**Background**

A maker of small geared drives wants to add a standard-size servo for radio-controlled models and hobby robots. It turns a steering arm or a robot joint to a commanded angle and holds it there. Users already own brackets, horns and receivers, and the servo must fit them.

**Goals**

- Stall torque of 0.755 N m at 6 V: a pull of 38 N (3.85 kg) at a horn hole 20 mm from the axis. 0.25 N m held for long.
- 60° in 0.14 s, unloaded, at 6 V.
- At most 10 W drawn.
- At least 75° of travel each way, with end stops that bear the stall torque.
- At most 1.5° of free play at the output.
- At most 65 g with the lead.
- The user can open, clean and grease the gears with a screwdriver, without disturbing the wiring.

**Constraints**

- 50,000 a year.
- The body passes through a cut-out of 41 x 20.5 mm. The lead's exit may stand 2 mm beyond it, as servos are tilted in lead end first.
- At most 30 mm below the bracket's face and 17 mm above it.
- Mounting holes of 4.3 mm on 48 x 10 mm. The output axis lies on the long centreline, 9.5 to 10.5 mm from the middle of the holes, toward the lead.
- Horn fit: 25-tooth spline, 5.9 mm across, at least 3.3 mm exposed, with an M3 thread at least 4 mm deep.
- Supply 4.8 to 6.0 V. Standard three-way servo plug at 2.54 mm. Pulse centred on 1520 microseconds, 0.1° per microsecond.
- A 20 N tug on the lead must not reach the electrical joints inside.
- Used in dust, not in rain or water.
- The finest gear hob in the shop is module 0.3. Final assembly is by hand, with small presses.

The designer's answer:

**What the horn does to the shaft**

The worst case is a stalled output with the horn pulling sideways: 0.755 N m / 0.020 m = 38 N at the tip of the shaft. The lasting case is a third of that. Everything below the bracket must fit a body about 40 x 20 mm, and with 1.1 mm walls some 17.4 mm of width is left inside at the gears. That width decides the motor and the largest wheel.

**Motor and ratio**

I choose a bought coreless motor, 17 mm across and 18 long, about the widest can that fits. It gives 5.4 mN m at stall and 17,000 rpm at 6 V. Rotor inertia counts 231² times at the output, so a light rotor matters for stopping on target.

The bridge and lead leave about 5.2 mN m. At 90% a mesh over four meshes, the torque needs a ratio of at least 0.755 / (0.0052 x 0.656) = 221. The speed, 71.4 rpm, allows at most 17,000 / 71.4 = 238. I take 10:50, 10:50, 15:45 and 13:40, which make 230.8.

Three meshes would lose less to friction and need only 0.755 / (0.0052 x 0.729) = 199:1, but that is still 5.8:1 each. On a 10-tooth pinion this takes a 59-tooth wheel, which in module 0.3 is 18.1 mm across and doesn't fit the case. The 50-tooth wheels are 15.4 mm.

The motor stands upright, at the end away from the lead. Laid flat it would need a right-angle mesh, and so a crown, bevel or worm gear among the spur gears.

**Folding the train onto two pins**

In a straight row the four centre distances add up to 37.7 mm, while the motor and output axes are only 19.65 mm apart. So the train doubles back. Gears 1 and 3 turn freely on one centre pin, and gear 2 turns on a second pin in line with the motor.

The motor pinion already occupies that second axis. A moulded hood covers it and carries the second pin on its roof. Gear 2 is a bell that drops over the hood with 0.3 mm of room a side. A window in the hood lets wheel 1 reach the pinion.

**Teeth that harden toward the output**

The last mesh carries 0.755 / 0.008 = 94 N at the teeth, so it gets module 0.4 and a 3 mm face. I estimate flank pressures of 420, 900, 1090 and 1350 MPa from the motor on, still to be tested. Wheel 1 is therefore brass, wheels 2 and 3 are 42CrMo4, and their three pinions are case-hardened 16MnCr5.

A hob can't run out against a larger wheel beside it. Each wheel and pinion is hobbed alone, and the wheel is then pressed onto pinion teeth turned down to a smaller diameter, which key it.

The pins are hardened 100Cr6, 1.48 mm across in 1.50 bores. Each foot is pressed into a brass bush, one in the deck and one on the hood, and each tip slides into a bush in the top cover.

**The output shaft**

Two ball bearings stand 8 mm apart. With the horn's pull and 100 N of tooth force, the upper carries up to 38 x 14.5/8 + 100 x 1.8/8 = 91 N and the lower, with the horn turned the other way, up to 100 x 6.2/8 + 38 x 6.5/8 = 108 N. Their static ratings are about 218 and 169 N. Plain bushes would be simpler, but with 108 N on the lower and 46 N on the upper, at a friction of 0.1, they take (46 x 3 + 108 x 2.5) x 0.1 = 41 N mm. That drops 0.79 N m to just under 0.75, short of the target.

Teeth, journal, spline and stop peg are one piece of stainless 420, moulded in metal, then hardened, with the bearing seats ground. At this volume one tool replaces several cut and pressed pieces. Moulded teeth scatter more than hobbed ones, so they are made 0.06 mm thin. This costs 0.06 / 8 rad = 0.43° of play in the last mesh.

The peg meets two ribs in the top cover at 90° each way, with 0.755 / 0.0057 = 132 N at stall. Reckoned as standing free, a 1.5 mm rib would see about 300 MPa. With its buttress it sees about 50 in tension, or 100 if the sharp root doubles it, against some 130 for PBT-GF30.

A potentiometer reads the output itself, so gear play lies inside the control loop. It sits under the deck, and its shaft passes up through the hollow post of the lower bearing into an acetal coupler.

**Three mouldings and four long screws**

The deck needs open rooms above and below, so a two-piece case would need a separate plate for motor and pins. I split the case at 2.0 and 24.3 mm above the underside instead. The middle moulding then holds motor, potentiometer, pin feet and lower bearing, and both halves of its tool pull straight.

All three are PBT-GF30. Four 2 x 28 screws run from the bottom cover into the top one, with 4.9 mm in the plastic.

The top cover must be located by one set of features only. The pins and the upper bearing do that. The spigot on the seam has 0.1 mm of play a side and only guides the cover on.

**Board, wires and lead**

The board lies beside the motor, below the potentiometer, held between ledges in the middle case and posts on the bottom cover. Its supply is sized for 2.5 A against 1.7 A at stall. The controller folds a lasting stall back to 2 W.

The potentiometer's wires have slack, so they are soldered to the board outside the case. The motor's tags are soldered once the board is in, at the open mouth of the case. No wire crosses a moving joint. The bottom cover squeezes a soft strain relief onto the lead.

**Assembly and service**

1. Press wheels onto pinions, the motor pinion onto its shaft, bushes into the mouldings, the coupler into the output gear, and then the bearings' outer rings into gear and cover. The inner rings slide on, so no press force passes through the balls.
2. Slide gear 1 in sideways under the hood, then press in both pins.
3. Fit the motor from below and screw it from above; gear 2 later covers those screws. Fit the potentiometer from below.
4. Drop on gear 2, the output and gear 3, then the top cover.
5. Add the board and strain relief, load and centre the controller, and close the bottom.

For service, the four screws come out from below. They free both covers, so the bottom one is held on by hand while the top one is off. Gear 3, the output and gear 2 then lift off in that order. Gear 1 stays captive until the centre pin is drawn.

**Against the brief**

- Stall torque: 0.0052 x 230.8 x 0.656 = 0.79 N m by calculation. To be tested, as the 4% in hand rests on the 90% a mesh.
- Lasting 0.25 N m: needs 0.52 A, about 1 W in the motor. The temperature in the closed case is to be tested.
- Speed: 0.136 s at full speed, without drag. Grease and the run-up from rest must share the 4 ms left. The run-up is to be worked out from the rotor's inertia, then the whole tested; if it takes longer, a faster motor is needed, and the controller must then hold its draw to 10 W.
- Power: 1.7 A x 5.2/5.4 x 6 V = 9.8 W at stall, and under 0.1 W for the controller. To be tested, as so thin a margin depends on the scatter between motors. Their maker must agree to an upper limit on stall current.
- Travel: met, 85° commanded each way. The stops bear the stall torque, but a blow at full speed is to be tested.
- Free play: about 1.3° estimated at the drawn centres, to be tested. Opening the last mesh by 0.1 mm would add 2 x 0.1 x tan 20° / 8 rad = 0.5°, a miss, so its centres may open by 0.03 mm at most.
- Mass: met, 56 g.
- Cut-out: met, the body is 40.4 x 20.0 mm and the lead's exit stands 1.1 mm beyond the opening.
- Heights: met, 26.6 mm below the bracket's face and 15.4 above.
- Holes and output: met, 4.3 mm on 48 x 10, with the axis 9.8 mm from the middle.
- Horn fit: met, 3.7 mm of spline exposed and M3 5 mm deep.
- Plug: met, three sockets at 2.54 mm. Supply range and pulse response: to be tested, as the firmware has yet to run on its chip.
- Lead tug: to be tested.
- Dust: lips close the seams and the upper bearing is shielded; to be tested. Nothing keeps water out.
- Cleaning and greasing: met with a screwdriver, as long as the bottom cover is held on meanwhile. Gear 1 and the motor pinion are cleaned in place, and replacing gear 1 needs a press.
- Volume, hob and hand assembly: met, with hard tooling for the mouldings and no module below 0.3.

Two weak spots remain. The screws' clamping friction keeps the top cover from shifting on its seam at stall, so they must be driven evenly and fully. The clamp this takes, and how much of it creep in the plastic leaves, are still to be worked out. And the last mesh binds if its centres close by about 0.11 mm, which moulded seats and runout could nearly use up if all fell one way. The tolerances of those seats must be set and added up, both ways, before the tools are cut.

design.py (build123d, millimetres) builds the pieces and their assembly, and ends with product, the parts list, where each made piece names the folder of its shop programs. Its other words: bodies: what moves as one, the first standing still; joins: how the copies of a body hold; joints: a tree, each at 0 in the pose drawn; stops: copies that meet at the end of a range; couples: gears, screws, belts and cables; cables: drawn only; order: each copy with the way it comes from, and how far; show: about six seconds of the product at work; yearly: how many are made in a year; spec: the ratings, loads, sizes and flows of such a product; drives: what moves each axis; tools: tool points with their payload. Part 1 of 2:

FILE: design.py
"""Standard-size RC servo: coreless motor, four metal spur meshes, two ball bearings, 0.755 N m at 6 V."""
from collections import namedtuple
from math import acos, atan, copysign, cos, degrees, pi, radians, sin, tan

from build123d import *


# Case. The three mouldings are drawn about the middle of the servo's underside.
CASE_L, CASE_W, CASE_R = 40.4, 20, 1.4  # at the lower seam; the walls lean in from there
DRAFT, SHUT_DRAFT = 0.5, 3
WALL, INSIDE_R = 1.1, 0.4
LOWER_SEAM, UPPER_SEAM, SEAM_BREAK = 2, 24.3, 0.1
LIP_T, LIP_H, LIP_PLAY = 0.8, 0.8, 0.1
SPIGOT_H, SPIGOT_PLAY, SPIGOT_GAP = 2.2, 0.1, 16  # guides the top cover onto the gear pins and the output, which locate it
LEAD_IN = 0.3
SCREW_X, SCREW_Y, POST_R = 17.6, 7.5, 2
SCREW_D, SCREW_L, SCREW_HEAD_D, SCREW_HEAD_H = 2, 28, 3.3, 0.8
SCREW_HOLE, SCREW_PILOT, PILOT_DEPTH = 2.15, 1.7, 7.8
SCREWS = [(i * SCREW_X, j * SCREW_Y) for i in (-1, 1) for j in (-1, 1)]

# Top cover
EAR_Z, EAR_T, EAR_SPAN, EAR_W, EAR_R = 26.6, 2.5, 53, 18.4, 1
MOUNT_X, MOUNT_Y, MOUNT_D, MOUNT_SLOT = 48, 10, 4.3, 2.6  # standard servo mounting, holes 48 x 10
EAR_RIB_W, EAR_RIB_H = 1.4, 0.9
LEDGE_Z, LEDGE_W, SHOULDER_Z, SHOULDER_LEAN = 32.7, 0.15, 33.3, 25
PLATFORM_D, PLATFORM_W, PLATFORM_END, PLATFORM_Z = 18.8, 17.6, 14.6, 36.2
PANEL_X, PANEL_RIM, PANEL_Z = 2.8, 0.8, 36.5
TAB_X, TAB_D = 2.6, 4.8
DIMPLE_X, DIMPLE_D, DIMPLE_DEPTH, DIMPLE_PIP = 7, 2.6, 0.3, 0.9
BOSS_D, BOSS_Z, STEP_D, STEP_Z, SHAFT_HOLE = 13.2, 37.7, 10, 38.3, 6.3
BAY_X, BAY_D, BAY_Z = 11.3, 12, 35.4  # round bay behind the panel
EDGE_R, BLEND_R, WAIST_R = 0.2, 0.4, 3
CEILING = PLATFORM_Z - WALL

# Bottom cover
FLOOR, FOOT_LEAN, SCREW_SEAT = 1, 30, 1.2

# Gear train: module, pinion teeth, wheel teeth, wheel face
Mesh = namedtuple("Mesh", "module pinion wheel face")
MESH_1, MESH_2, MESH_3, MESH_4 = Mesh(0.3, 10, 50, 1), Mesh(0.3, 10, 50, 1.5), Mesh(0.3, 15, 45, 2.3), Mesh(0.4, 13, 40, 3)
# At stall the flanks bear 420, 900, 1090 and 1350 MPa: wheel 1 is brass, wheels 2 and 3 are steel, and the last mesh is hardened on both sides.
PRESSURE_ANGLE, BACKLASH, OUTPUT_BACKLASH = 20, 0.01, 0.06  # off each hobbed tooth, and off each moulded tooth of the output gear
CENTRE_PLAY, OUTPUT_CENTRE_PLAY = 0.04, 0.01  # the fast meshes stand open, so that they can't bind; the last has its play in the output gear's teeth
SHIFT = 0.35  # outward on the pinions, inward on the wheels
OUTPUT_X = -9.8
CENTRE_X = OUTPUT_X + MESH_4.module * (MESH_4.pinion + MESH_4.wheel) / 2 + OUTPUT_CENTRE_PLAY
MOTOR_X = CENTRE_X + MESH_1.module * (MESH_1.pinion + MESH_1.wheel) / 2 + CENTRE_PLAY  # also the second pin
END_PLAY, STUB_PRESS = 0.05, 0.04
FLOAT, OUTPUT_FLOAT = 0.2, 0.1  # how far the gears can rise on their pins, and the output between its bearings
GEAR_GAP = 0.2  # left between overlapping faces when the lower gear has risen and the upper one rests
PIN_BORE, PIN_PLAY, PIN_PRESS, PIN_CHAMFER = 1.5, 0.02, 0.01, 0.15
PIN_D = PIN_BORE - PIN_PLAY
BUSH_D, BUSH_L, BUSH_BOSS_D, BUSH_PRESS = 3, 1.5, 5, 0.03
BREAK = 0.1  # edges of turned pieces
STUB_1, STUB_2, STUB_3 = 3.2, 4.6, 5.2  # the pinions' teeth are turned down to these, and key the wheels
BELL_D, BELL_BORE, BELL_ROOF = 9.4, 6.6, 2  # hub of wheel 2
MOTOR_PINION_L, MOTOR_PRESS = 2.2, 0.01

# Heights of the stack, from the deck up. Gears 1 and 2 rest on their deck bushes, and gear 3 on gear 1.
WHEEL_1_Z = UPPER_SEAM + GEAR_GAP
WHEEL_2_Z = WHEEL_1_Z + MESH_1.face + FLOAT + GEAR_GAP
OUTPUT_Z = WHEEL_2_Z + MESH_2.face + FLOAT + GEAR_GAP
BELL_TOP = OUTPUT_Z + MESH_4.face
WHEEL_3_Z = BELL_TOP + FLOAT + GEAR_GAP
STACK_TOP = WHEEL_3_Z + MESH_3.face
UPPER_BUSH_Z = STACK_TOP + FLOAT
PINION_1_L = OUTPUT_Z - WHEEL_1_Z
PINION_2_Z = BELL_TOP - BELL_ROOF
PINION_2_L = STACK_TOP - PINION_2_Z
PINION_3_L = STACK_TOP - OUTPUT_Z
CENTRE_SEAT_Z, SECOND_SEAT_Z = WHEEL_1_Z - BUSH_L, PINION_2_Z - BUSH_L
PIN_TOP = UPPER_BUSH_Z + BUSH_L - FLOAT

# Output: bearings as bore, outside, width
# At stall, with the horn's pull, the upper one carries 90 N of its static 218, and the lower one 110 N of its 169.
Bearing = namedtuple("Bearing", "bore outside width")
UPPER_BEARING, LOWER_BEARING = Bearing(6, 10, 3), Bearing(5, 9, 3)  # MR106ZZ, MR95ZZ
HOUSING_Z = UPPER_BUSH_Z + GEAR_GAP  # underside of the top cover's bearing housing and pin bosses
UPPER_BEARING_Z = HOUSING_Z + OUTPUT_FLOAT
UPPER_SEAT_TOP = UPPER_BEARING_Z + UPPER_BEARING.width
LOWER_SEAT_TOP, SKIRT_D, SKIRT_L = 1.2, 14, 1  # above the teeth's underside, and the skirt below it, on which the gear is sintered
LOWER_BEARING_Z = OUTPUT_Z + LOWER_SEAT_TOP - LOWER_BEARING.width
RING_RELIEF, RING_LAND = 0.3, 0.4  # a shoulder bears on one ring only
RING_PRESS, COVER_PRESS = 0.005, 0.03  # the outer rings are pressed into the gear and into the top cover
JOURNAL_PLAY, POST_PLAY = 0.01, 0.02  # the inner rings slide on, so that no fit is pushed home through the balls
SPLINE_D, SPLINE_TEETH, SPLINE_TOP, SPLINE_L = 5.9, 25, 42, 4  # standard 25T servo spline
SPLINE_DEPTH, SPLINE_LAND, SPLINE_CHAMFER = 0.3, 0.12, 0.5
HUB_D, HUB_TOP = 6.8, HOUSING_Z - OUTPUT_Z
GATE_PAD_R, GATE_PAD_W = 8.3, 2.4  # joins three teeth that never come into mesh
SLOT_Z = LOWER_SEAT_TOP + RING_RELIEF  # mouth of the coupler's slot
HORN_THREAD, HORN_TAP_DRILL, HORN_THREAD_L, HORN_HOLE_L = 3, 2.5, 5, 6.5  # M3 horn screw
STOP_R, STOP_D, STOP_H = 5.7, 2, 2
STOP_RIB_T, STOP_RIB_Y, STOP_RIB_L, BUTTRESS_L = 1.5, 5.3, 3.5, 4.2
TRAVEL, COMMANDED = 90, 85  # each way: to the stops, and as far as the controller goes
COUPLER_L, COUPLER_W, COUPLER_H, COUPLER_PRESS = 5, 3, 2.2, 0.08

# Middle case, inside
DECK_Z = 22.9  # underside
RIB_T = 0.9
HOOD_D, HOOD_BORE, HOOD_ROOF_Z = 6, 4.5, 26.3
WINDOW_D = 6.8
POST_TOP, POST_WAIST_Z = OUTPUT_Z + LOWER_SEAT_TOP, (LOWER_SEAM + UPPER_SEAM) / 2
PARTITION_Z, PARTITION_R, PARTITION_HEEL = 6.5, 8.6, 5
POST_BORE, POST_SHOULDER_D, POST_RIB_L = 3.2, 5.5, 5.5

# Motor
MOTOR_D, MOTOR_L, MOTOR_Z = 17, 18, 22.3  # MOTOR_Z: its face
MOTOR_SHAFT, MOTOR_SHAFT_L, TAIL_D, TAIL_H = 1.5, 3.5, 5, 0.6
PILOT_D, PILOT_H, PILOT_PLAY = 7, 0.8, 0.02  # wider than the hood's window, so that its seat is a whole ring
MOTOR_SCREW_Y, MOTOR_THREAD, MOTOR_THREAD_L, MOTOR_SCREW_HOLE, MOTOR_PAD_W = 5.5, 1.6, 2.6, 1.8, 3.8
MOTOR_SCREW = (MOTOR_THREAD, 4, 3.2, 1.3)  # diameter, length, head
MOTOR_TAG_Y, TAG_W, TAG_T, TAG_L = 5.5, 1.2, 0.3, 1.8

# Potentiometer
POT_D, POT_H, POT_EAR_T, POT_SCREW_R, POT_BOSS_D, POT_PILOT, POT_EAR_HOLE = 10, 4.2, 0.5, 6.95, 3.6, 1.4, 1.9
NOSE_D, NOSE_H, NOSE_PLAY = 5, 0.6, 0.1
POT_SWEEP = 220  # degrees of track
POT_EAR_W, POT_TURN = 3.2, 25  # the ears lie aslant, clear of the walls
POT_SCREWS = [(OUTPUT_X + j * POT_SCREW_R * cos(radians(POT_TURN)), j * POT_SCREW_R * sin(radians(POT_TURN))) for j in (-1, 1)]
POT_SCREW = (1.7, 5, 3.2, 1.4)  # diameter, length, head
POT_SHAFT, POT_BLADE, POT_TAG_Y, POT_PITCH = 3, 1.2, -3.2, 1.8

# Board
BOARD_X, BOARD_Z, BOARD_L, BOARD_W, BOARD_T, BOARD_R = -9.6, 8.2, 18.6, 17.4, 0.8, 0.8
BOARD_RESTS = [(x, j * 8.2) for x in (-12, -3.5) for j in (-1, 1)]
REST_L, REST_W = 2, 1.2
LEAD_PADS = [(-4.8, j * 2) for j in (-1, 0, 1)]  # signal, plus, ground; from the board's middle
MOTOR_PADS = [(7.6, j * 3) for j in (-1, 1)]
POT_PADS = [(2.6 + i * POT_PITCH, -6.7) for i in (-1, 0, 1)]
PAD_HOLE, POT_PAD_HOLE = 0.8, 0.6

# Lead, strain relief and plug
CORE_D, LEAD_Z = 1.2, 2.2
SNOUT_W, SNOUT_H, SNOUT_L, SNOUT_R, SNOUT_LEAN = 7, 3.8, 1.4, 1, 14
NOTCH_W, NOTCH_H, NECK_SQUEEZE, LUG_L, LUG_H = 5.2, 2.4, 0.3, 1.2, 3.6
PINCH, PINCH_RIB_D, PINCH_RIB_X = 0.25, 0.6, (0.25, 0.9, 1.75)  # ribs above and below the lead
TWIST_L, TWIST, TWIST_Z = 10, 48, 3.6  # the flat lead twists up onto its edge
MOTOR_WIRE_D, POT_WIRE_D, LOOP_R, LOOP_Y = 1, 0.7, 2.4, 3.5
BIGHT_X, BIGHT_Y, BIGHT_R = -8, 3.8, 3.1  # slack of the motor's wires
COIL_X, COIL_Y, COIL_PITCH, COIL_QUARTERS, CURL_R = -52, 21, 2, 7, 8  # the lead lies coiled
PLUG_L, PLUG_W, PLUG_H, PLUG_PITCH, PLUG_BEVEL = 14.2, 7.9, 2.6, 2.54, 0.7  # JR servo plug
CONTACT_W, CONTACT_L = 1.7, 12
PLUG_X, PLUG_Y = COIL_X + 2, COIL_Y - CURL_R

UP = (Align.CENTER, Align.CENTER, Align.MIN)
DOWN = (Align.CENTER, Align.CENTER, Align.MAX)


def level(z):
    return Plane.XY.offset(z)


def lean(z):
    """How far the case's walls have come in at that height."""
    return max(z - LOWER_SEAM, 0) * tan(radians(DRAFT))


def outline(z, inset=0, posts=0):
    """The case's outline at a height; posts: the radius left standing round each case screw."""
    step = lean(z) + inset
    with BuildSketch(level(z)) as plan:
        RectangleRounded(CASE_L - 2 * step, CASE_W - 2 * step, max(CASE_R - step, EDGE_R))
        if posts:
            with GridLocations(2 * (SCREW_X + 2 * posts), 2 * (SCREW_Y + 2 * posts), 2, 2):
                RectangleRounded(6 * posts, 6 * posts, posts, mode=Mode.SUBTRACT)
    return plan.sketch


def drafted(plan, height, angle):
    """A prism whose walls lean in as they leave its plan, up or down."""
    with BuildPart() as prism:
        extrude(plan, height)
        draft([face for face in prism.faces() if abs(face.normal_at().Z) < 0.5], level(plan.center().Z), copysign(angle, height))
    return prism.part


def hollow(plan, height):
    """A drafted pocket up or down from its plan, rounded at the far end."""
    with BuildPart() as pocket:
        add(drafted(plan, height, DRAFT))
        fillet(pocket.edges().group_by(Axis.Z)[-1 if height > 0 else 0], INSIDE_R)
    return pocket.part


def socket(d, depth, lead_in=EDGE_R):
    """A flat-bottomed hole down from the origin, with a chamfered mouth."""
    with BuildPart() as hole:
        with BuildSketch(Plane.XZ):
            Polygon((0, 0), (0, -depth), (d / 2, -depth), (d / 2, -lead_in), (d / 2 + lead_in, 0), align=None)
        revolve(axis=Axis.Z)
    return hole.part


def lips(z, height, play=0):
    """Four lips on a seam that locate the next moulding between its screw posts."""
    with BuildPart() as lip:
        extrude(outline(z, WALL + play), height, taper=DRAFT)
        with Locations(*[(x, y, z) for x, y in SCREWS]):
            Box(2 * (POST_R + LIP_T), 2 * (POST_R + LIP_T), height, align=UP, mode=Mode.SUBTRACT)
        chamfer(lip.edges().group_by(Axis.Z)[-1].sort_by(SortBy.LENGTH)[-4:], LEAD_IN)
        extrude(outline(z + height, WALL + play + LIP_T), -height, mode=Mode.SUBTRACT)
    return lip.part


def platform(z, inset=0):
    """Plan of the raised platform: round over the output, straight over the gear pins."""
    with BuildSketch(level(z)) as plan:
        with Locations((OUTPUT_X, 0)):
            Circle(PLATFORM_D / 2 - inset)
            Rectangle(PLATFORM_END - OUTPUT_X - inset, PLATFORM_W - 2 * inset, align=(Align.MIN, Align.CENTER))
        fillet(plan.vertices().group_by(Axis.X)[-2], WAIST_R + inset)
        fillet(plan.vertices().group_by(Axis.X)[-1], 2 * EDGE_R + inset / 2)
    return plan.sketch


def bay(z, inset=0):
    """Plan of the round bay at the platform's end."""
    with BuildSketch(level(z)) as plan:
        with Locations((BAY_X, 0)):
            Circle(BAY_D / 2 - inset)
    return plan.sketch


def dimple():
    """A shallow round recess down from the origin, with a pip in its middle."""
    with BuildPart() as recess:
        Cylinder(DIMPLE_D / 2, DIMPLE_DEPTH, align=DOWN)
        Hole(DIMPLE_PIP / 2)
    return recess.part


def gear_window():
    """Room for the motor pinion, and the window through which wheel 1 reaches it."""
    with BuildSketch(level(MOTOR_Z)) as plan:
        with Locations((CENTRE_X + tip_d(MESH_1.module, MESH_1.wheel, -SHIFT) / 2 + 2 * GEAR_GAP, 0)):
            Rectangle(WINDOW_D, WINDOW_D, align=(Align.MAX, Align.CENTER))
        with Locations((MOTOR_X, 0)):
            Circle(WINDOW_D / 2, mode=Mode.INTERSECT)
            Circle(HOOD_BORE / 2)
        fillet(plan.vertices(), 2 * EDGE_R)
    return drafted(plan.sketch, HOOD_ROOF_Z - MOTOR_Z, SHUT_DRAFT)


def tip_d(module, teeth, shift):
    return module * (teeth + 2 + 2 * shift)


def root_d(module, teeth, shift):
    return module * (teeth - 2.5 + 2 * shift)


def polar(radius, angle):
    return radius * cos(angle), radius * sin(angle)


def half_tooth(module, teeth, shift, radius, backlash=BACKLASH):
    """Half the angle that an involute tooth spans at a radius, in radians."""
    base = module * teeth / 2 * cos(radians(PRESSURE_ANGLE))
    involute = lambda r: tan(acos(min(base / r, 1))) - acos(min(base / r, 1))
    thickness = module * (pi / 2 + 2 * shift * tan(radians(PRESSURE_ANGLE))) - backlash
    return thickness / (module * teeth) + involute(module * teeth / 2) - involute(radius)


def toothed(module, teeth, shift, backlash=BACKLASH):
    """Plan of a spur gear with a tooth on +x."""
    root, tip = root_d(module, teeth, shift) / 2, tip_d(module, teeth, shift) / 2
    start = max(root, module * teeth / 2 * cos(radians(PRESSURE_ANGLE)))
    half = lambda r: half_tooth(module, teeth, shift, r, backlash)
    pitch = 2 * pi / teeth
    edges = []
    for middle in (k * pitch for k in range(teeth)):
        for side in (-1, 1):
            edges.append(Edge.make_three_point_arc(*[polar(r, middle + side * half(r)) for r in (start, (start + tip) / 2, tip)]))
            if start > root:
                edges.append(Edge.make_line(*[polar(r, middle + side * half(r)) for r in (root, start)]))
        edges.append(Edge.make_three_point_arc(*[polar(tip, middle + side * half(tip)) for side in (-1, 0, 1)]))
        edges.append(Edge.make_three_point_arc(*[polar(root, middle + a) for a in (half(root), pitch / 2, pitch - half(root))]))
    with BuildSketch() as plan:
        add(Face(Wire(edges)))
    return plan.sketch


def spline_hole(mesh, stub):
    """Corners of the broached hole that grips a pinion's turned-down teeth."""
    radii = (spline_pilot(mesh) / 2, mesh.module * mesh.pinion / 2 * cos(radians(PRESSURE_ANGLE)), (stub - STUB_PRESS) / 2)
    flank = [(r, half_tooth(mesh.module, mesh.pinion, SHIFT, r)) for r in radii]
    return [polar(r, 2 * pi * k / mesh.pinion + side * a) for k in range(mesh.pinion) for side in (-1, 1) for r, a in flank[::-side]]


def spline_pilot(mesh):
    """The stock drill just over a pinion's root circle."""
    return round(root_d(mesh.module, mesh.pinion, SHIFT) + 0.1, 1)


def make_top_cover():
    with BuildPart() as cover:
        # skirt, wall and shoulder
        extrude(outline(UPPER_SEAM), EAR_Z - UPPER_SEAM)
        extrude(cover.faces().sort_by(Axis.Z)[-1], LEDGE_Z - EAR_Z, taper=DRAFT)
        extrude(outline(LEDGE_Z, LEDGE_W), SHOULDER_Z - LEDGE_Z, taper=SHOULDER_LEAN)
        # platform with its label panel
        extrude(platform(LEDGE_Z), PANEL_Z - LEDGE_Z, taper=DRAFT)
        with BuildSketch(level(PANEL_Z)):
            with Locations((PANEL_X, 0)):
                Rectangle(CASE_L, CASE_W, align=(Align.MAX, Align.CENTER))
            with Locations((TAB_X, 0)):
                Circle(TAB_D / 2, mode=Mode.SUBTRACT)
            with Locations(((PANEL_X + PLATFORM_END) / 2, 0)):
                RectangleRounded(PLATFORM_END - PANEL_X - 2 * PANEL_RIM, PLATFORM_W - 2 * PANEL_RIM, 2 * EDGE_R)
        extrude(amount=PLATFORM_Z - PANEL_Z, mode=Mode.SUBTRACT)
        fillet(cover.edges().filter_by_position(Axis.Z, PLATFORM_Z - END_PLAY, PLATFORM_Z + END_PLAY).filter_by_position(Axis.X, -CASE_L, 0), BLEND_R)
        fillet(cover.faces().sort_by(Axis.Z)[-1].outer_wire().edges().filter_by(lambda edge: edge.center().X > PANEL_X + END_PLAY), EDGE_R)
        with Locations((DIMPLE_X, 0, PLATFORM_Z)):
            add(dimple(), mode=Mode.SUBTRACT)
        extrude(bay(LEDGE_Z), BAY_Z - LEDGE_Z, taper=2 * DRAFT)
        # stepped boss
        for d, z0, z1 in ((BOSS_D, PLATFORM_Z, BOSS_Z), (STEP_D, BOSS_Z, STEP_Z)):
            with BuildSketch(level(z0)):
                with Locations((OUTPUT_X, 0)):
                    Circle(d / 2)
            extrude(amount=z1 - z0, taper=2 * DRAFT)
            fillet(cover.edges().group_by(Axis.Z)[-1], EDGE_R)
        # slotted ears, each with a rib
        with BuildSketch(level(EAR_Z), mode=Mode.PRIVATE) as ears:
            RectangleRounded(EAR_SPAN, EAR_W, EAR_R)
            with GridLocations(MOUNT_X, MOUNT_Y, 2, 2):
                Circle(MOUNT_D / 2, mode=Mode.SUBTRACT)
            with GridLocations(MOUNT_X + MOUNT_D, MOUNT_Y, 2, 2):
                Rectangle(MOUNT_D, MOUNT_SLOT, mode=Mode.SUBTRACT)
            fillet([v for v in ears.vertices() if abs(abs(abs(v.Y) - MOUNT_Y / 2) - MOUNT_SLOT / 2) < 0.01], 1.5 * EDGE_R)
        ear_plate = drafted(ears.sketch, EAR_T, 2 * DRAFT)
        add(ear_plate.fillet(EDGE_R, ear_plate.edges().group_by(Axis.Z)[-1]))
        with BuildSketch(Plane.XZ):  # blends at the ears' roots
            root = CASE_L / 2 - lean(LEDGE_Z)
            with Locations((0, EAR_Z + EAR_T)):
                Rectangle(2 * (root + BLEND_R), BLEND_R, align=(Align.CENTER, Align.MIN))
            with Locations(*[(i * (root + BLEND_R), EAR_Z + EAR_T + BLEND_R) for i in (-1, 1)]):
                Circle(BLEND_R, mode=Mode.SUBTRACT)
        extrude(amount=(EAR_W - CASE_R) / 2, both=True)
        with BuildSketch(level(EAR_Z + EAR_T)):
            RectangleRounded(MOUNT_X, EAR_RIB_W, EDGE_R)
        extrude(amount=EAR_RIB_H, taper=SHUT_DRAFT)
        # gear room, with a rebate in the skirt that gives the spigot its play
        add(hollow(outline(UPPER_SEAM, WALL, POST_R), SHOULDER_Z - WALL - UPPER_SEAM), mode=Mode.SUBTRACT)
        add(drafted(outline(UPPER_SEAM, WALL - SPIGOT_PLAY, POST_R), EAR_Z - UPPER_SEAM, DRAFT), mode=Mode.SUBTRACT)
        chamfer(cover.faces().sort_by(Axis.Z)[0].inner_wires()[0].edges(), LEAD_IN)
        add(hollow(platform(EAR_Z, WALL), CEILING - EAR_Z), mode=Mode.SUBTRACT)
        add(hollow(bay(EAR_Z, WALL), BAY_Z - WALL - EAR_Z), mode=Mode.SUBTRACT)
        # bearing housing and pin bosses, tied by a rib
        with BuildSketch(level(CEILING)):
            with Locations((OUTPUT_X, 0)):
                Circle(UPPER_BEARING.outside / 2 + WALL)
                Rectangle(MOTOR_X - OUTPUT_X, RIB_T, align=(Align.MIN, Align.CENTER))
            with Locations((CENTRE_X, 0), (MOTOR_X, 0)):
                Circle(BUSH_BOSS_D / 2)
        extrude(amount=HOUSING_Z - CEILING, taper=2 * DRAFT)
        # two ribs that stop the output's peg, each with a buttress
        with BuildSketch(level(CEILING)):
            for length, width in ((STOP_RIB_T, STOP_RIB_L), (BUTTRESS_L, STOP_RIB_T)):
                with Locations(*[(OUTPUT_X + (STOP_D + length) / 2, j * (STOP_RIB_Y + width / 2)) for j in (-1, 1)]):
                    Rectangle(length, width)
        extrude(amount=WHEEL_3_Z + GEAR_GAP - CEILING, taper=DRAFT)
        # seats
        with BuildSketch(Plane.XZ.shift_origin((OUTPUT_X, 0, 0))):
            seat, seat_top = (UPPER_BEARING.outside - COVER_PRESS) / 2, UPPER_SEAT_TOP
            Polygon((0, HOUSING_Z), (seat + LEAD_IN, HOUSING_Z), (seat, HOUSING_Z + LEAD_IN), (seat, seat_top), (seat - 1.5 * RING_LAND, seat_top),
                    (seat - 2 * RING_LAND, seat_top + RING_RELIEF), (SHAFT_HOLE / 2, seat_top + RING_RELIEF), (SHAFT_HOLE / 2, STEP_Z), (0, STEP_Z), align=None)
        revolve(axis=Axis((OUTPUT_X, 0, 0), (0, 0, 1)), mode=Mode.SUBTRACT)
        with Locations(*[Location((x, 0, HOUSING_Z), (180, 0, 0)) for x in (CENTRE_X, MOTOR_X)]):
            add(socket(BUSH_D, UPPER_BUSH_Z + BUSH_L - HOUSING_Z), mode=Mode.SUBTRACT)
        with Locations(*[Location((x, y, UPPER_SEAM), (180, 0, 0)) for x, y in SCREWS]):
            add(socket(SCREW_PILOT, PILOT_DEPTH, LEAD_IN), mode=Mode.SUBTRACT)
    return cover.part


def make_middle_case():
    pot_ear_z = DECK_Z - POT_H + POT_EAR_T
    hood_top = HOOD_ROOF_Z + WALL
    with BuildPart() as case:
        extrude(outline(LOWER_SEAM), UPPER_SEAM - LOWER_SEAM, taper=DRAFT)
        chamfer(case.edges().group_by(Axis.Z)[-1], SEAM_BREAK)
        add(hollow(outline(LOWER_SEAM, WALL, POST_R), DECK_Z - LOWER_SEAM), mode=Mode.SUBTRACT)
        # spigot for the top cover's rebate, cut down where gear 1 slides in
        add(lips(UPPER_SEAM, SPIGOT_H))
        with Locations((CENTRE_X, 0, UPPER_SEAM + LIP_H)):
            Box(SPIGOT_GAP, CASE_W, SPIGOT_H, align=UP, mode=Mode.SUBTRACT)
        # curved partition of the motor's pocket
        with BuildSketch(level(DECK_Z), mode=Mode.PRIVATE) as partition:
            with Locations((MOTOR_X, 0)):
                Circle(PARTITION_R + WALL)
                Rectangle(2 * (PARTITION_HEEL + WALL), CASE_W)
                Circle(PARTITION_R, mode=Mode.SUBTRACT)
            with Locations((MOTOR_X - PARTITION_HEEL, 0)):
                Rectangle(CASE_L, CASE_W - WALL, align=(Align.MAX, Align.CENTER), mode=Mode.INTERSECT)
        add(drafted(partition.sketch, PARTITION_Z - DECK_Z, DRAFT))
        # pads that the motor's face bears on
        with BuildSketch(level(DECK_Z)):
            with Locations((MOTOR_X, 0)):
                Circle(PILOT_D / 2 + WALL)
                SlotCenterToCenter(2 * MOTOR_SCREW_Y, MOTOR_PAD_W, rotation=90)
            with Locations((CENTRE_X, 0)):
                Circle(BUSH_BOSS_D / 2)
        extrude(amount=MOTOR_Z - DECK_Z, taper=SHUT_DRAFT)
        # bosses for the potentiometer and ledges for the board
        with BuildSketch(level(DECK_Z)):
            with Locations(*POT_SCREWS):
                Circle(POT_BOSS_D / 2)
        extrude(amount=pot_ear_z - DECK_Z, taper=DRAFT)
        with BuildSketch(level(DECK_Z)):
            with Locations(*BOARD_RESTS):
                Rectangle(WALL, REST_L)
        extrude(amount=BOARD_Z + BOARD_T - DECK_Z, taper=DRAFT)
        # hollow post for the lower bearing, with three ribs
        with BuildSketch(level(UPPER_SEAM)):
            with Locations((OUTPUT_X, 0)):
                with PolarLocations(POST_RIB_L / 2, 3, 90, 270):
                    Rectangle(POST_RIB_L, WALL)
        extrude(amount=LOWER_BEARING_Z - RING_RELIEF - UPPER_SEAM, taper=2 * DRAFT)
        with BuildSketch(level(UPPER_SEAM)):
            with Locations((OUTPUT_X, 0)):
                Circle(POST_SHOULDER_D / 2)
        extrude(amount=LOWER_BEARING_Z - UPPER_SEAM, taper=DRAFT)
        with Locations((OUTPUT_X, 0, LOWER_BEARING_Z)):
            Cylinder((LOWER_BEARING.bore - POST_PLAY) / 2, LOWER_BEARING.width, align=UP)
        chamfer(case.edges().group_by(Axis.Z)[-1], LEAD_IN)
        with BuildSketch(level(POST_TOP)):
            with Locations((OUTPUT_X, 0)):
                Circle(POST_BORE / 2)
        extrude(amount=DECK_Z - POST_TOP, taper=-DRAFT, mode=Mode.SUBTRACT)
        # hood over the motor pinion, which carries the second pin
        for d, z0, z1 in ((HOOD_D, UPPER_SEAM, hood_top), (BUSH_BOSS_D, hood_top, PINION_2_Z - GEAR_GAP)):
            with BuildSketch(level(z0)):
                with Locations((MOTOR_X, 0)):
                    Circle(d / 2)
            extrude(amount=z1 - z0, taper=2 * DRAFT)
        add(gear_window(), mode=Mode.SUBTRACT)
        # seats, pilots and screw holes
        with Locations((CENTRE_X, 0, WHEEL_1_Z - GEAR_GAP), (MOTOR_X, 0, PINION_2_Z - GEAR_GAP)):
            add(socket(BUSH_D, BUSH_L - GEAR_GAP), mode=Mode.SUBTRACT)
        with Locations(Location((MOTOR_X, 0, MOTOR_Z), (180, 0, 0))):
            add(socket(PILOT_D + PILOT_PLAY, PILOT_H + BREAK), mode=Mode.SUBTRACT)
        with Locations(Location((OUTPUT_X, 0, DECK_Z), (180, 0, 0))):
            add(socket(NOSE_D + NOSE_PLAY, NOSE_H + NOSE_PLAY), mode=Mode.SUBTRACT)
        with Locations(*[(MOTOR_X, j * MOTOR_SCREW_Y, UPPER_SEAM) for j in (-1, 1)]):
            Hole(MOTOR_SCREW_HOLE / 2, UPPER_SEAM - MOTOR_Z)
        with Locations(*[Location((x, y, pot_ear_z), (180, 0, 0)) for x, y in POT_SCREWS]):
            add(socket(POT_PILOT, UPPER_SEAM - pot_ear_z, LEAD_IN), mode=Mode.SUBTRACT)
        for way in (-1, 1):  # two core pins meet in each screw post
            with BuildSketch(level(POST_WAIST_Z)):
                with Locations(*SCREWS):
                    Circle(SCREW_HOLE / 2)
            extrude(amount=way * (UPPER_SEAM - LOWER_SEAM) / 2, taper=-DRAFT, mode=Mode.SUBTRACT)
        # notch for the strain relief
        add(notch(), mode=Mode.SUBTRACT)
    return case.part


def notch():
    """The strain relief's neck, where it passes the end wall."""
    with BuildPart() as neck:
        with BuildSketch(Plane.YZ.offset(-CASE_L / 2 - WALL)):
            with Locations((0, LEAD_Z)):
                Rectangle(NOTCH_W, NOTCH_H)
        extrude(amount=3 * WALL)
    return neck.part


def make_bottom_cover():
    with BuildPart() as cover:
        extrude(outline(FLOOR), LOWER_SEAM - FLOOR)
        chamfer(cover.edges().group_by(Axis.Z)[-1], SEAM_BREAK)
        fillet(cover.edges().group_by(Axis.Z)[0], EDGE_R)
        # the underside, relieved at the corners for the screw heads
        extrude(outline(FLOOR, EDGE_R, POST_R), -FLOOR, taper=FOOT_LEAN)
        add(hollow(outline(LOWER_SEAM, WALL + LIP_PLAY + LIP_T, POST_R + LIP_T), FLOOR - LOWER_SEAM), mode=Mode.SUBTRACT)
        add(lips(LOWER_SEAM, LIP_H, LIP_PLAY))
        with Locations(Location((0, 0, 0), (180, 0, 0))):
            add(dimple(), mode=Mode.SUBTRACT)
        # posts that hold the board on its ledges
        with BuildSketch(level(FLOOR)):
            with Locations(*BOARD_RESTS):
                Rectangle(REST_L, REST_W)
        extrude(amount=BOARD_Z - FLOOR, taper=DRAFT)
        # notch for the strain relief, and room for its lug
        add(notch(), mode=Mode.SUBTRACT)
        with Locations((WALL - CASE_L / 2, 0, FLOOR)):
            Box(2 * LUG_L, SNOUT_W + GEAR_GAP, SNOUT_H, align=(Align.MIN, Align.CENTER, Align.MIN), mode=Mode.SUBTRACT)
        with Locations(*[Location((x, y, FLOOR), (180, 0, 0)) for x, y in SCREWS]):
            CounterBoreHole(SCREW_HOLE / 2, SCREW_HEAD_D / 2 + END_PLAY * 2, SCREW_SEAT - FLOOR, LOWER_SEAM)
    return cover.part


def make_strain_relief():
    """Origin: on the lead's axis, in the case's end face."""
    with BuildPart() as relief:
        with BuildSketch(Plane.YZ):
            RectangleRounded(SNOUT_W, SNOUT_H, SNOUT_R)
        extrude(amount=-SNOUT_L, taper=SNOUT_LEAN)
        fillet(relief.edges().group_by(Axis.X)[0], EDGE_R)
        with BuildSketch(Plane.YZ):  # neck, which the bottom cover squeezes onto the lead
            Rectangle(NOTCH_W, NOTCH_H + NECK_SQUEEZE)
        extrude(amount=WALL + END_PLAY)
        with BuildSketch(Plane.YZ.offset(WALL + END_PLAY)):  # lug behind the wall
            with Locations((0, (LUG_H - NOTCH_H) / 2)):
                RectangleRounded(SNOUT_W, LUG_H, 2 * EDGE_R)
        extrude(amount=LUG_L)
        with BuildSketch(Plane.YZ):
            SlotOverall(3 * CORE_D, CORE_D)
        extrude(amount=SNOUT_W, both=True, mode=Mode.SUBTRACT)
        with BuildSketch(Plane.XZ):  # ribs that bite into the lead's insulation
            with Locations(*[(x, j * ((CORE_D + PINCH_RIB_D) / 2 - PINCH)) for x in PINCH_RIB_X for j in (-1, 1)]):
                Circle(PINCH_RIB_D / 2)
        extrude(amount=1.6 * CORE_D, both=True)
    return relief.part


def splined_end():
    """The output's serrated end, at its height over the gear's underside."""
    top, pitch = SPLINE_TOP - OUTPUT_Z, 2 * pi / SPLINE_TEETH
    tip, root, land = SPLINE_D / 2, SPLINE_D / 2 - SPLINE_DEPTH, SPLINE_LAND / SPLINE_D
    tooth = ((tip, -land), (tip, land), (root, pitch / 2 - land), (root, pitch / 2 + land))
    with BuildPart() as end:
        for z, size in ((top - SPLINE_L, 1), (top, 1 - SPLINE_L * tan(radians(DRAFT)) / root)):
            with BuildSketch(level(z)):
                Polygon(*[polar(r * size, k * pitch + angle) for k in range(SPLINE_TEETH) for r, angle in tooth], align=None)
        loft(ruled=True)
        with BuildSketch(Plane.XZ):
            Polygon((tip - SPLINE_CHAMFER, top), (2 * tip, top), (2 * tip, top - tip - SPLINE_CHAMFER), align=None)
        revolve(axis=Axis.Z, mode=Mode.SUBTRACT)
    return end.part


def make_output_gear():
    """Teeth, stop peg, journal and spline, moulded in metal as one piece. Origin: the teeth's underside."""
    top, seat = SPLINE_TOP - OUTPUT_Z, (LOWER_BEARING.outside - RING_PRESS) / 2
    journal, journal_top = (UPPER_BEARING.bore - JOURNAL_PLAY) / 2, top - SPLINE_L
    with BuildPart() as gear:
        with BuildSketch():
            add(toothed(MESH_4.module, MESH_4.wheel, -SHIFT, OUTPUT_BACKLASH))
            Rectangle(GATE_PAD_R, GATE_PAD_W, align=(Align.MAX, Align.CENTER))
        extrude(amount=MESH_4.face)
        Cylinder(SKIRT_D / 2, SKIRT_L, align=DOWN)
        with BuildSketch(Plane.XZ):  # hub and journal
            Polygon((0, MESH_4.face), (HUB_D / 2 + END_PLAY, MESH_4.face), (HUB_D / 2, HUB_TOP), (journal, HUB_TOP), (journal, journal_top - LEAD_IN),
                    (journal - BREAK / 4, journal_top), (0, journal_top), align=None)
        revolve(axis=Axis.Z)
        add(splined_end())
        with Locations((-STOP_R, 0, MESH_4.face)):
            Cylinder(STOP_D / 2, STOP_H, align=UP)
        fillet(gear.edges().filter_by_position(Axis.Z, MESH_4.face - BREAK, MESH_4.face + BREAK).filter_by(lambda edge: edge.is_closed), EDGE_R)
        with BuildSketch(Plane.XZ):  # seat of the lower bearing
            Polygon((0, -SKIRT_L), (seat + LEAD_IN, -SKIRT_L), (seat, LEAD_IN - SKIRT_L), (seat, LOWER_SEAT_TOP), (seat - RING_LAND, LOWER_SEAT_TOP),
                    (seat - RING_LAND, SLOT_Z), (0, SLOT_Z), align=None)
        revolve(axis=Axis.Z, mode=Mode.SUBTRACT)
        with BuildSketch(level(SLOT_Z)):  # slot for the coupler
            SlotOverall(COUPLER_L, COUPLER_W)
        extrude(amount=COUPLER_H, mode=Mode.SUBTRACT)
        with Locations((0, 0, top)):
            add(socket(HORN_THREAD, HORN_THREAD_L), mode=Mode.SUBTRACT)
            Hole(HORN_TAP_DRILL / 2, HORN_HOLE_L)
    return gear.part


def pinion(mesh, length, stub, stub_from, stub_to):
    """A bored pinion whose teeth are turned down to the stub's diameter between two heights."""
    with BuildPart() as part:
        extrude(toothed(mesh.module, mesh.pinion, SHIFT), length)
        with BuildSketch(level(stub_from)):
            Circle(stub)
            Circle(stub / 2, mode=Mode.SUBTRACT)
        extrude(amount=stub_to - stub_from, mode=Mode.SUBTRACT)
        Hole(PIN_BORE / 2)
    return part.part


def wheel(mesh, keyed_on, stub):
    """A flat wheel, broached for the pinion of the next mesh."""
    with BuildPart() as part:
        with BuildSketch():
            add(toothed(mesh.module, mesh.wheel, -SHIFT))
            Polygon(*spline_hole(keyed_on, stub), align=None, mode=Mode.SUBTRACT)
        extrude(amount=mesh.face)
    return part.part


def make_motor_pinion():
    with BuildPart() as part:
        extrude(toothed(MESH_1.module, MESH_1.pinion, SHIFT), MOTOR_PINION_L)
        Hole((MOTOR_SHAFT - MOTOR_PRESS) / 2)
    return part.part


def make_wheel_1():
    return wheel(MESH_1, MESH_2, STUB_1)


def make_pinion_1():
    return pinion(MESH_2, PINION_1_L, STUB_1, 0, MESH_1.face)


def make_wheel_2():
    """A bell that covers the hood, with the teeth on its rim."""
    height = BELL_TOP - WHEEL_2_Z
    with BuildPart() as bell:
        extrude(toothed(MESH_2.module, MESH_2.wheel, -SHIFT), MESH_2.face)
        Cylinder(BELL_D / 2, height, align=UP)
        chamfer(bell.edges().group_by(Axis.Z)[-1], LEAD_IN)
        Cylinder(BELL_BORE / 2, height - BELL_ROOF, align=UP, mode=Mode.SUBTRACT)
        with BuildSketch():
            Polygon(*spline_hole(MESH_3, STUB_2), align=None)
        extrude(amount=height, mode=Mode.SUBTRACT)
    return bell.part


def make_pinion_2():
    return pinion(MESH_3, PINION_2_L, STUB_2, 0, BELL_ROOF)


def make_wheel_3():
    return wheel(MESH_3, MESH_4, STUB_3)


def make_pinion_3():
    return pinion(MESH_4, PINION_3_L, STUB_3, PINION_3_L - MESH_3.face, PINION_3_L)


def pin(length):
    with BuildPart() as part:
        Cylinder(PIN_D / 2, length, align=UP)
        chamfer(part.edges().filter_by(GeomType.CIRCLE), PIN_CHAMFER)
    return part.part


def make_centre_pin():
    return pin(PIN_TOP - CENTRE_SEAT_Z)


def make_second_pin():
    return pin(PIN_TOP - SECOND_SEAT_Z)


def bush(bore, lead_in):
    """Knurled outside, so that it bites into its moulded seat. Its ends are alike."""
    with BuildPart() as part:
        Cylinder((BUSH_D + BUSH_PRESS) / 2, BUSH_L, align=UP)
        chamfer(part.edges().filter_by(GeomType.CIRCLE), PIN_CHAMFER)
        Hole(bore / 2)
        chamfer(part.edges().filter_by(GeomType.CIRCLE).group_by(SortBy.RADIUS)[0], lead_in)
    return part.part


def make_deck_bush():
    """The foot of a pin is pressed into it."""
    return bush(PIN_D - PIN_PRESS, PIN_CHAMFER)


def make_pin_bush():
    """In the top cover, where it slides over the tip of a pin."""
    return bush(PIN_BORE, LEAD_IN)


def blade(z, play=0):
    """Section of the potentiometer's shaft at its two flats."""
    with BuildSketch(level(z)) as plan:
        Circle((POT_SHAFT + play) / 2)
        Rectangle(COUPLER_L, POT_BLADE + play, mode=Mode.INTERSECT)
    return plan.sketch


def make_coupler():
    with BuildPart() as coupler:
        with BuildSketch():
            SlotOverall(COUPLER_L + COUPLER_PRESS, COUPLER_W + COUPLER_PRESS)
        extrude(amount=COUPLER_H)
        chamfer(coupler.edges().group_by(Axis.Z)[-1], PIN_CHAMFER)
        extrude(blade(0), COUPLER_H, mode=Mode.SUBTRACT)
        extrude(blade(0, LEAD_IN), LEAD_IN, taper=degrees(atan(0.5)), mode=Mode.SUBTRACT)
    return coupler.part


def make_board():
    # the bare laminate; its parts stand 2.0 above and 1.8 below
    with BuildPart() as board:
        extrude(board_outline(), BOARD_T)
        with Locations(*LEAD_PADS, *MOTOR_PADS):
            Hole(PAD_HOLE / 2)
        with Locations(*POT_PADS):
            Hole(POT_PAD_HOLE / 2)
    return board.part


def board_outline():
    """A rectangle, notched for the two screw posts at the cable end."""
    with BuildSketch() as plan:
        Rectangle(BOARD_L, BOARD_W)
        with Locations(*[(x - BOARD_X, y) for x, y in SCREWS[:2]]):
            Rectangle(2 * (POST_R + GEAR_GAP), 2 * (POST_R + GEAR_GAP), mode=Mode.SUBTRACT)
        fillet(plan.vertices().group_by(Axis.X)[1].sort_by(Axis.Y)[1:3], POST_R)
        fillet([*plan.vertices().group_by(Axis.X)[0], *plan.vertices().group_by(Axis.X)[-1]], BOARD_R)
    return plan.sketch


# Bought parts

def ring(bearing, inner):
    """One ring of a shielded miniature bearing; the outer one carries the shields."""
    # balls and cage count with the outer ring
    split = bearing.bore / 2 + RING_LAND + END_PLAY
    with BuildPart() as part:
        with BuildSketch(Plane.XZ) as section:
            r0, r1 = (bearing.bore / 2, split) if inner else (split + END_PLAY, bearing.outside / 2)
            with Locations(((r0 + r1) / 2, bearing.width / 2)):
                Rectangle(r1 - r0, bearing.width)
            chamfer(section.vertices().group_by(Axis.X)[0 if inner else -1], BREAK)
            if not inner:
                with Locations((r1 - RING_LAND - END_PLAY, 0), (r1 - RING_LAND - END_PLAY, bearing.width)):
                    Rectangle(r1 - r0, 2 * BREAK, align=(Align.MAX, Align.CENTER), mode=Mode.SUBTRACT)
        revolve(axis=Axis.Z)
    return part.part


def make_upper_inner_ring():
    return ring(UPPER_BEARING, True)


def make_upper_outer_ring():
    return ring(UPPER_BEARING, False)


def make_lower_inner_ring():
    return ring(LOWER_BEARING, True)


def make_lower_outer_ring():
    return ring(LOWER_BEARING, False)


def make_motor_can():
    """Origin: the middle of its face."""
    with BuildPart() as can:
        Cylinder(MOTOR_D / 2, MOTOR_L, align=DOWN)
        fillet(can.edges().filter_by(GeomType.CIRCLE), 2 * EDGE_R)
        Cylinder(PILOT_D / 2, PILOT_H, align=UP)
        Cylinder(TAIL_D / 2, MOTOR_L + TAIL_H, align=DOWN)
        with Locations(*[(0, j * MOTOR_TAG_Y, -MOTOR_L) for j in (-1, 1)]):
            Box(TAG_T, TAG_W, TAG_L, align=DOWN)
        with Locations(*[(0, j * MOTOR_SCREW_Y, 0) for j in (-1, 1)]):
            Hole(MOTOR_THREAD / 2, MOTOR_THREAD_L)
        with Locations((0, 0, PILOT_H)):
            Hole((MOTOR_SHAFT + END_PLAY) / 2, MOTOR_L + END_PLAY)
    return can.part


def make_motor_rotor():
    # only the shaft; winding and commutator count with the can
    with BuildPart() as rotor:
        with Locations((0, 0, MOTOR_SHAFT_L)):
            Cylinder(MOTOR_SHAFT / 2, MOTOR_SHAFT_L + MOTOR_L - PILOT_H, align=DOWN)
        chamfer(rotor.edges().group_by(Axis.Z)[-1], BREAK)
    return rotor.part


def make_pot_body():
    """Origin: the middle of its face."""
    with BuildPart() as body:
        Cylinder(POT_D / 2, POT_H, align=DOWN)
        Cylinder(NOSE_D / 2, NOSE_H, align=UP)
        with BuildSketch(level(-POT_H)):
            SlotCenterToCenter(2 * POT_SCREW_R, POT_EAR_W, rotation=POT_TURN)
            with PolarLocations(POT_SCREW_R, 2, POT_TURN):
                Circle(POT_EAR_HOLE / 2, mode=Mode.SUBTRACT)
        extrude(amount=POT_EAR_T)
        with Locations(*[(i * POT_PITCH, POT_TAG_Y, -POT_H) for i in (-1, 0, 1)]):
            Box(TAG_W, TAG_T, TAG_L, align=DOWN)
        with Locations((0, 0, NOSE_H)):
            Hole((POT_SHAFT + END_PLAY) / 2, POT_H)
    return body.part


def make_pot_shaft():
    flats_z = OUTPUT_Z + SLOT_Z - GEAR_GAP - DECK_Z
    with BuildPart() as shaft:
        with Locations((0, 0, flats_z)):
            Cylinder(POT_SHAFT / 2, flats_z + POT_H - NOSE_H - END_PLAY, align=DOWN)
        extrude(blade(flats_z), COUPLER_H)
        chamfer(shaft.edges().group_by(Axis.Z)[-1], GEAR_GAP)
    return shaft.part


def screw(d, length, head_d, head_h):
    """A pan head screw with a cross recess. Origin: under the head."""
    with BuildPart() as part:
        Cylinder(head_d / 2, head_h, align=UP)
        fillet(part.edges().group_by(Axis.Z)[-1], head_h * 0.6)
        Cylinder(d / 2, length, align=DOWN)
        chamfer(part.edges().group_by(Axis.Z)[0], d / 5)
        with BuildSketch(level(head_h)):
            Rectangle(d, d / 4)
            Rectangle(d / 4, d)
        extrude(amount=-head_h * 0.8, taper=10, mode=Mode.SUBTRACT)
    return part.part


def make_case_screw():
    return screw(SCREW_D, SCREW_L, SCREW_HEAD_D, SCREW_HEAD_H)


def make_motor_screw():
    return screw(*MOTOR_SCREW)


def make_pot_screw():
    return screw(*POT_SCREW)


def make_plug_housing():
    """Origin: under the middle of the end where the lead enters; the sockets open toward -x."""
    ways = [(j * PLUG_PITCH, PLUG_H / 2) for j in (-1, 0, 1)]
    with BuildPart() as housing:
        Box(PLUG_L, PLUG_W, PLUG_H, align=(Align.MAX, Align.CENTER, Align.MIN))
        chamfer(housing.edges().filter_by(Axis.X).group_by(Axis.Z)[0], PLUG_BEVEL)
        for side, depth in ((CONTACT_W, CONTACT_L + 1), (CONTACT_W * 0.6, PLUG_L)):
            with BuildSketch(Plane.YZ):
                with Locations(*ways):
                    Rectangle(side, side)
            extrude(amount=-depth, mode=Mode.SUBTRACT)
        with Locations(*[(-PLUG_L / 2, y, PLUG_H) for y, _ in ways]):  # latch windows
            Box(PLUG_L / 4, CONTACT_W * 0.8, PLUG_H / 2, align=DOWN, mode=Mode.SUBTRACT)
    return housing.part


def make_plug_contact():
    with BuildPart() as contact:
        with BuildSketch(Plane.YZ):
            Rectangle(CONTACT_W, CONTACT_W)
            Circle(CORE_D / 2, mode=Mode.SUBTRACT)
        extrude(amount=-CONTACT_L)
    return contact.part


# Wires. Supply: 4.8 to 6.0 V from the receiver, 1.7 A at stall (sized for 2.5 A), by the red and brown cores to J1.
# The orange core brings the pulse to the controller U1, which runs on 3.3 V, 10 mA, from the regulator U2.
# The bridge Q1 to Q4 feeds the motor by two red wires from M1; the potentiometer hangs on 3.3 V by three wires from RV1.
# Its two control lines are interlocked: neither high coasts, one drives, and both brake the motor on the low sides.
# U1's firmware, loaded at the pad TP1, closes the position loop, brakes before it reverses, and folds a lasting stall back to 2 W.
# There is no holding brake, fuse or stop button: the host cuts the supply.

def lead_core(j):
    """One core of the flat lead, from its pad through the strain relief and round the coil to its contact."""
    pad_x, pad_y = BOARD_X + LEAD_PADS[j + 1][0], LEAD_PADS[j + 1][1]
    y, on_edge = j * CORE_D, (1.5 - j) * CORE_D
    snout = -CASE_L / 2 - SNOUT_L
    way = [([pad_x, pad_y, BOARD_Z], [0, 0, -1]), ([pad_x, pad_y, LEAD_Z + 3.2 * CORE_D], [0, 0, -1]),
           ([pad_x - 3.2 * CORE_D, y, LEAD_Z], [-1, 0, 0]), ([snout, y, LEAD_Z], [-1, 0, 0]),
           ([snout - TWIST_L, y * cos(radians(TWIST)), TWIST_Z - y * sin(radians(TWIST))], [-1, 0, -0.05 * j]), ([COIL_X, 0, on_edge], [-1, 0, 0])]
    for quarter in range(1, COIL_QUARTERS + 1):
        angle = -pi / 2 * (1 + quarter)
        dx, dy = polar(COIL_Y - COIL_PITCH * quarter / 4, angle)
        way.append(([COIL_X + dx, COIL_Y + dy, on_edge], [sin(angle), -cos(angle), 0]))
    way += [([PLUG_X + CURL_R - 2, PLUG_Y + y, PLUG_H / 2], [-1, 0, 0]), *[([PLUG_X - k, PLUG_Y + j * PLUG_PITCH, PLUG_H / 2], [-1, 0, 0]) for k in (0, 2)]]
    return [["frame", *point] for point in way]

def motor_wire(j):
    """A bight of slack under the board lets it be soldered outside the case."""
    pad_x, pad_y = BOARD_X + MOTOR_PADS[j > 0][0], MOTOR_PADS[j > 0][1]
    z = MOTOR_Z - MOTOR_L - TAG_L + MOTOR_WIRE_D / 2
    inner, outer = j * (BIGHT_Y - BIGHT_R), j * (BIGHT_Y + BIGHT_R)
    way = [([pad_x, pad_y, BOARD_Z], [0, 0, -1]), ([BIGHT_X, inner, z], [-1, 0, 0]), ([BIGHT_X - BIGHT_R, j * BIGHT_Y, z], [0, j, 0]),
           ([BIGHT_X, outer, z], [1, 0, 0]), ([pad_x, outer, z], [1, 0, 0]), ([MOTOR_X - TAG_T / 2, j * MOTOR_TAG_Y, z], [1, 0, 0])]
    return [["frame", *point] for point in way]


def pot_wire(i):
    """A loop of slack lets the board swing out of the case, clear of the potentiometer's screws."""
    pad_x, pad_y, tag_x = BOARD_X + POT_PADS[i + 1][0], POT_PADS[i + 1][1], OUTPUT_X + i * POT_PITCH
    top = DECK_Z - POT_H - TAG_L + POT_WIRE_D / 2
    low = top - 2 * LOOP_R
    way = [([pad_x, pad_y, BOARD_Z + BOARD_T], [0, 0, 1]), ([pad_x, pad_y + low - BOARD_Z - BOARD_T, low], [0, 1, 0]), ([tag_x, LOOP_Y, low], [0, 1, 0]),
           ([tag_x, LOOP_Y + LOOP_R, low + LOOP_R], [0, 0, 1]), ([tag_x, LOOP_Y, top], [0, -1, 0]), ([tag_x, POT_TAG_Y + TAG_T / 2, top], [0, -1, 0])]
    return [["frame", *point] for point in way]


if __name__ == "__main__":
    deck_bush, pin_bush = make_deck_bush(), make_pin_bush()
    case_screw, motor_screw, pot_screw, contact = make_case_screw(), make_motor_screw(), make_pot_screw(), make_plug_contact()
    gear_1_turn = (0, 0, 180 / MESH_2.pinion)  # a gap meets each mating tooth
    assembly = Compound(children=[
        Location() * make_middle_case(),  # Middle case-1
        Location() * make_top_cover(),  # Top cover-1
        Location() * make_bottom_cover(),  # Bottom cover-1
        *[Location((x, y, SCREW_SEAT), (180, 0, 0)) * case_screw for x, y in SCREWS],  # Case screw
        Location((-CASE_L / 2, 0, LEAD_Z)) * make_strain_relief(),  # Strain relief-1
        Location((OUTPUT_X, 0, OUTPUT_Z)) * make_output_gear(),  # Output gear-1
        Location((OUTPUT_X, 0, OUTPUT_Z + SLOT_Z)) * make_coupler(),  # Coupler-1
        Location((OUTPUT_X, 0, UPPER_BEARING_Z)) * make_upper_inner_ring(),  # Upper bearing inner ring-1
        Location((OUTPUT_X, 0, UPPER_BEARING_Z)) * make_upper_outer_ring(),  # Upper bearing outer ring-1
        Location((OUTPUT_X, 0, LOWER_BEARING_Z)) * make_lower_inner_ring(),  # Lower bearing inner ring-1
        Location((OUTPUT_X, 0, LOWER_BEARING_Z)) * make_lower_outer_ring(),  # Lower bearing outer ring-1
        *[Location((x, 0, z)) * deck_bush for x, z in ((CENTRE_X, CENTRE_SEAT_Z), (MOTOR_X, SECOND_SEAT_Z))],  # Deck bush
        *[Location((x, 0, UPPER_BUSH_Z)) * pin_bush for x in (CENTRE_X, MOTOR_X)],  # Pin bush
        Location((CENTRE_X, 0, CENTRE_SEAT_Z)) * make_centre_pin(),  # Centre pin-1
        Location((MOTOR_X, 0, SECOND_SEAT_Z)) * make_second_pin(),  # Second pin-1
        Location((CENTRE_X, 0, WHEEL_1_Z), gear_1_turn) * make_wheel_1(),  # First wheel-1
        Location((CENTRE_X, 0, WHEEL_1_Z), gear_1_turn) * make_pinion_1(),  # First pinion-1
        Location((MOTOR_X, 0, WHEEL_2_Z)) * make_wheel_2(),  # Second wheel-1
        Location((MOTOR_X, 0, PINION_2_Z)) * make_pinion_2(),  # Second pinion-1
        Location((CENTRE_X, 0, WHEEL_3_Z)) * make_wheel_3(),  # Third wheel-1
        Location((CENTRE_X, 0, OUTPUT_Z)) * make_pinion_3(),  # Third pinion-1
        Location((MOTOR_X, 0, MOTOR_Z)) * make_motor_can(),  # Motor can-1
        Location((MOTOR_X, 0, MOTOR_Z)) * make_motor_rotor(),  # Motor rotor-1
        Location((MOTOR_X, 0, MOTOR_Z + MOTOR_SHAFT_L - MOTOR_PINION_L)) * make_motor_pinion(),  # Motor pinion-1
        *[Location((MOTOR_X, j * MOTOR_SCREW_Y, UPPER_SEAM)) * motor_screw for j in (-1, 1)],  # Motor screw
        Location((OUTPUT_X, 0, DECK_Z)) * make_pot_body(),  # Potentiometer body-1
        Location((OUTPUT_X, 0, DECK_Z)) * make_pot_shaft(),  # Potentiometer shaft-1
        *[Location((x, y, DECK_Z - POT_H), (180, 0, 0)) * pot_screw for x, y in POT_SCREWS],  # Potentiometer screw
        Location((BOARD_X, 0, BOARD_Z)) * make_board(),  # Board-1
        Location((PLUG_X, PLUG_Y, 0)) * make_plug_housing(),  # Plug housing-1
        *[Location((PLUG_X - 1, PLUG_Y + j * PLUG_PITCH, PLUG_H / 2)) * contact for j in (-1, 0, 1)],  # Plug contact
    ])

ABOVE, BELOW = [0, 0, 1], [0, 0, -1]
CASE = {"material": "PBT-GF30", "finish": "#3a3e42 plastic"}
BRASS = {"material": "brass C360", "finish": "brass"}
TOUGH_STEEL = {"material": "alloy steel 42CrMo4", "finish": "steel"}  # as sold, 30 HRC
PINION_STEEL = {"material": "case-hardening steel 16MnCr5", "finish": "steel"}  # 58 HRC at the skin; the quench moves so small a bore by some 0.002, and it is too small to grind
PIN_STEEL = {"material": "bearing steel 100Cr6", "finish": "ground steel"}
MOTOR = "coreless DC motor 17 x 18, pilot 7, shaft 1.5, 6 V, 17000 rpm, 5.4 mN m and 1.7 A at stall"
POT = f"servo potentiometer 5k linear, {POT_SWEEP} deg, 10 mm body with two ears, flatted shaft 3, three wires"
PLUG = "JR servo plug, 3 crimp sockets at 2.54, 3 A"
UPPER = {"bought": "ball bearing MR106ZZ 6 x 10 x 3", "material": "bearing steel", "finish": "ground steel"}
LOWER = {"bought": "ball bearing MR95ZZ 5 x 9 x 3", "material": "bearing steel", "finish": "ground steel"}
# Less the drop in bridge and lead, the motor gives 5.2 mN m: 0.79 N m through 230.8:1 at 90% a mesh, and 442 degrees a second unloaded.
STALL_TORQUE, SPEED = 0.755, 60 / 0.14  # as rated: N m, degrees a second
HORN_REACH = 20

product = {
    "name": "Standard-size RC servo",
    "yearly": 50000,
    "pieces": {
        "Top cover": {"folder": "top_cover", **CASE},
        "Middle case": {"folder": "middle_case", **CASE},
        "Bottom cover": {"folder": "bottom_cover", **CASE},
        "Strain relief": {"folder": "strain_relief", "material": "TPE", "finish": "#34373a plastic"},
        "Output gear": {"folder": "output_gear", "material": "stainless steel 420", "finish": "stainless steel"},
        "Motor pinion": {"folder": "motor_pinion", **TOUGH_STEEL},
        "First wheel": {"folder": "wheel_1", **BRASS},
        "Second wheel": {"folder": "wheel_2", **TOUGH_STEEL},
        "Third wheel": {"folder": "wheel_3", **TOUGH_STEEL},
        "First pinion": {"folder": "pinion_1", **PINION_STEEL},
        "Second pinion": {"folder": "pinion_2", **PINION_STEEL},
        "Third pinion": {"folder": "pinion_3", **PINION_STEEL},
        "Centre pin": {"folder": "centre_pin", **PIN_STEEL},
        "Second pin": {"folder": "second_pin", **PIN_STEEL},
        "Deck bush": {"folder": "deck_bush", **BRASS},
        "Pin bush": {"folder": "pin_bush", **BRASS},
        "Coupler": {"folder": "coupler", "material": "acetal (POM)", "finish": "white plastic"},
        "Board": {"folder": "board", "material": "FR4", "finish": "green"},
        "Upper bearing inner ring": {**UPPER, "grams": 0.25},
        "Upper bearing outer ring": {**UPPER, "grams": 0.45},
        "Lower bearing inner ring": {**LOWER, "grams": 0.2},
        "Lower bearing outer ring": {**LOWER, "grams": 0.38},
        "Motor can": {"bought": MOTOR, "material": "steel", "finish": "nickel", "grams": 16.5,
                      "threads": [{"male": False, "d": MOTOR_THREAD, "pitch": 0.35, "from": [0, j * MOTOR_SCREW_Y, 0], "to": [0, j * MOTOR_SCREW_Y, -MOTOR_THREAD_L]} for j in (-1, 1)]},
        "Motor rotor": {"bought": MOTOR, "material": "steel", "finish": "steel", "grams": 0.3},
        "Motor screw": {"bought": "ISO7045 M1.6x4"},  # set with thread locker, which isn't drawn
        "Potentiometer body": {"bought": POT, "material": "PBT", "finish": "black plastic", "grams": 1},
        "Potentiometer shaft": {"bought": POT, "material": "brass", "finish": "brass", "grams": 0.6},
        "Potentiometer screw": {"bought": "TAPPING 1.7x5"},
        "Case screw": {"bought": "thread-forming screw 2 x 28 for plastics, low pan head, cross recess", "material": "steel", "finish": "blackened steel", "grams": 0.65,
                       "threads": [{"male": True, "d": SCREW_D, "pitch": -0.6, "from": [0, 0, 8 - SCREW_L], "to": [0, 0, -SCREW_L]}]},
        "Plug housing": {"bought": PLUG, "material": "PA6", "finish": "black plastic", "grams": 0.2},
        "Plug contact": {"bought": PLUG, "material": "phosphor bronze", "finish": "gold", "grams": 0.06},
    },
    "bodies": {
        "frame": ["Middle case-1"],
        "output": ["Output gear-1", "Coupler-1", "Potentiometer shaft-1", "Upper bearing inner ring-1", "Lower bearing outer ring-1"],
        "gear 3": ["Third wheel-1", "Third pinion-1"],
        "gear 2": ["Second wheel-1", "Second pinion-1"],
        "gear 1": ["First wheel-1", "First pinion-1"],
        "rotor": ["Motor rotor-1", "Motor pinion-1"],
    },
    "joins": [[a, b, "press"] for a, b in (
        ("First pinion-1", "First wheel-1"), ("Second pinion-1", "Second wheel-1"), ("Third pinion-1", "Third wheel-1"), ("Motor rotor-1", "Motor pinion-1"),
        ("Coupler-1", "Output gear-1"), ("Lower bearing outer ring-1", "Output gear-1"), ("Upper bearing outer ring-1", "Top cover-1"),
        ("Deck bush-1", "Middle case-1"), ("Deck bush-2", "Middle case-1"), ("Centre pin-1", "Deck bush-1"), ("Second pin-1", "Deck bush-2"),
        ("Pin bush-1", "Top cover-1"), ("Pin bush-2", "Top cover-1"))],
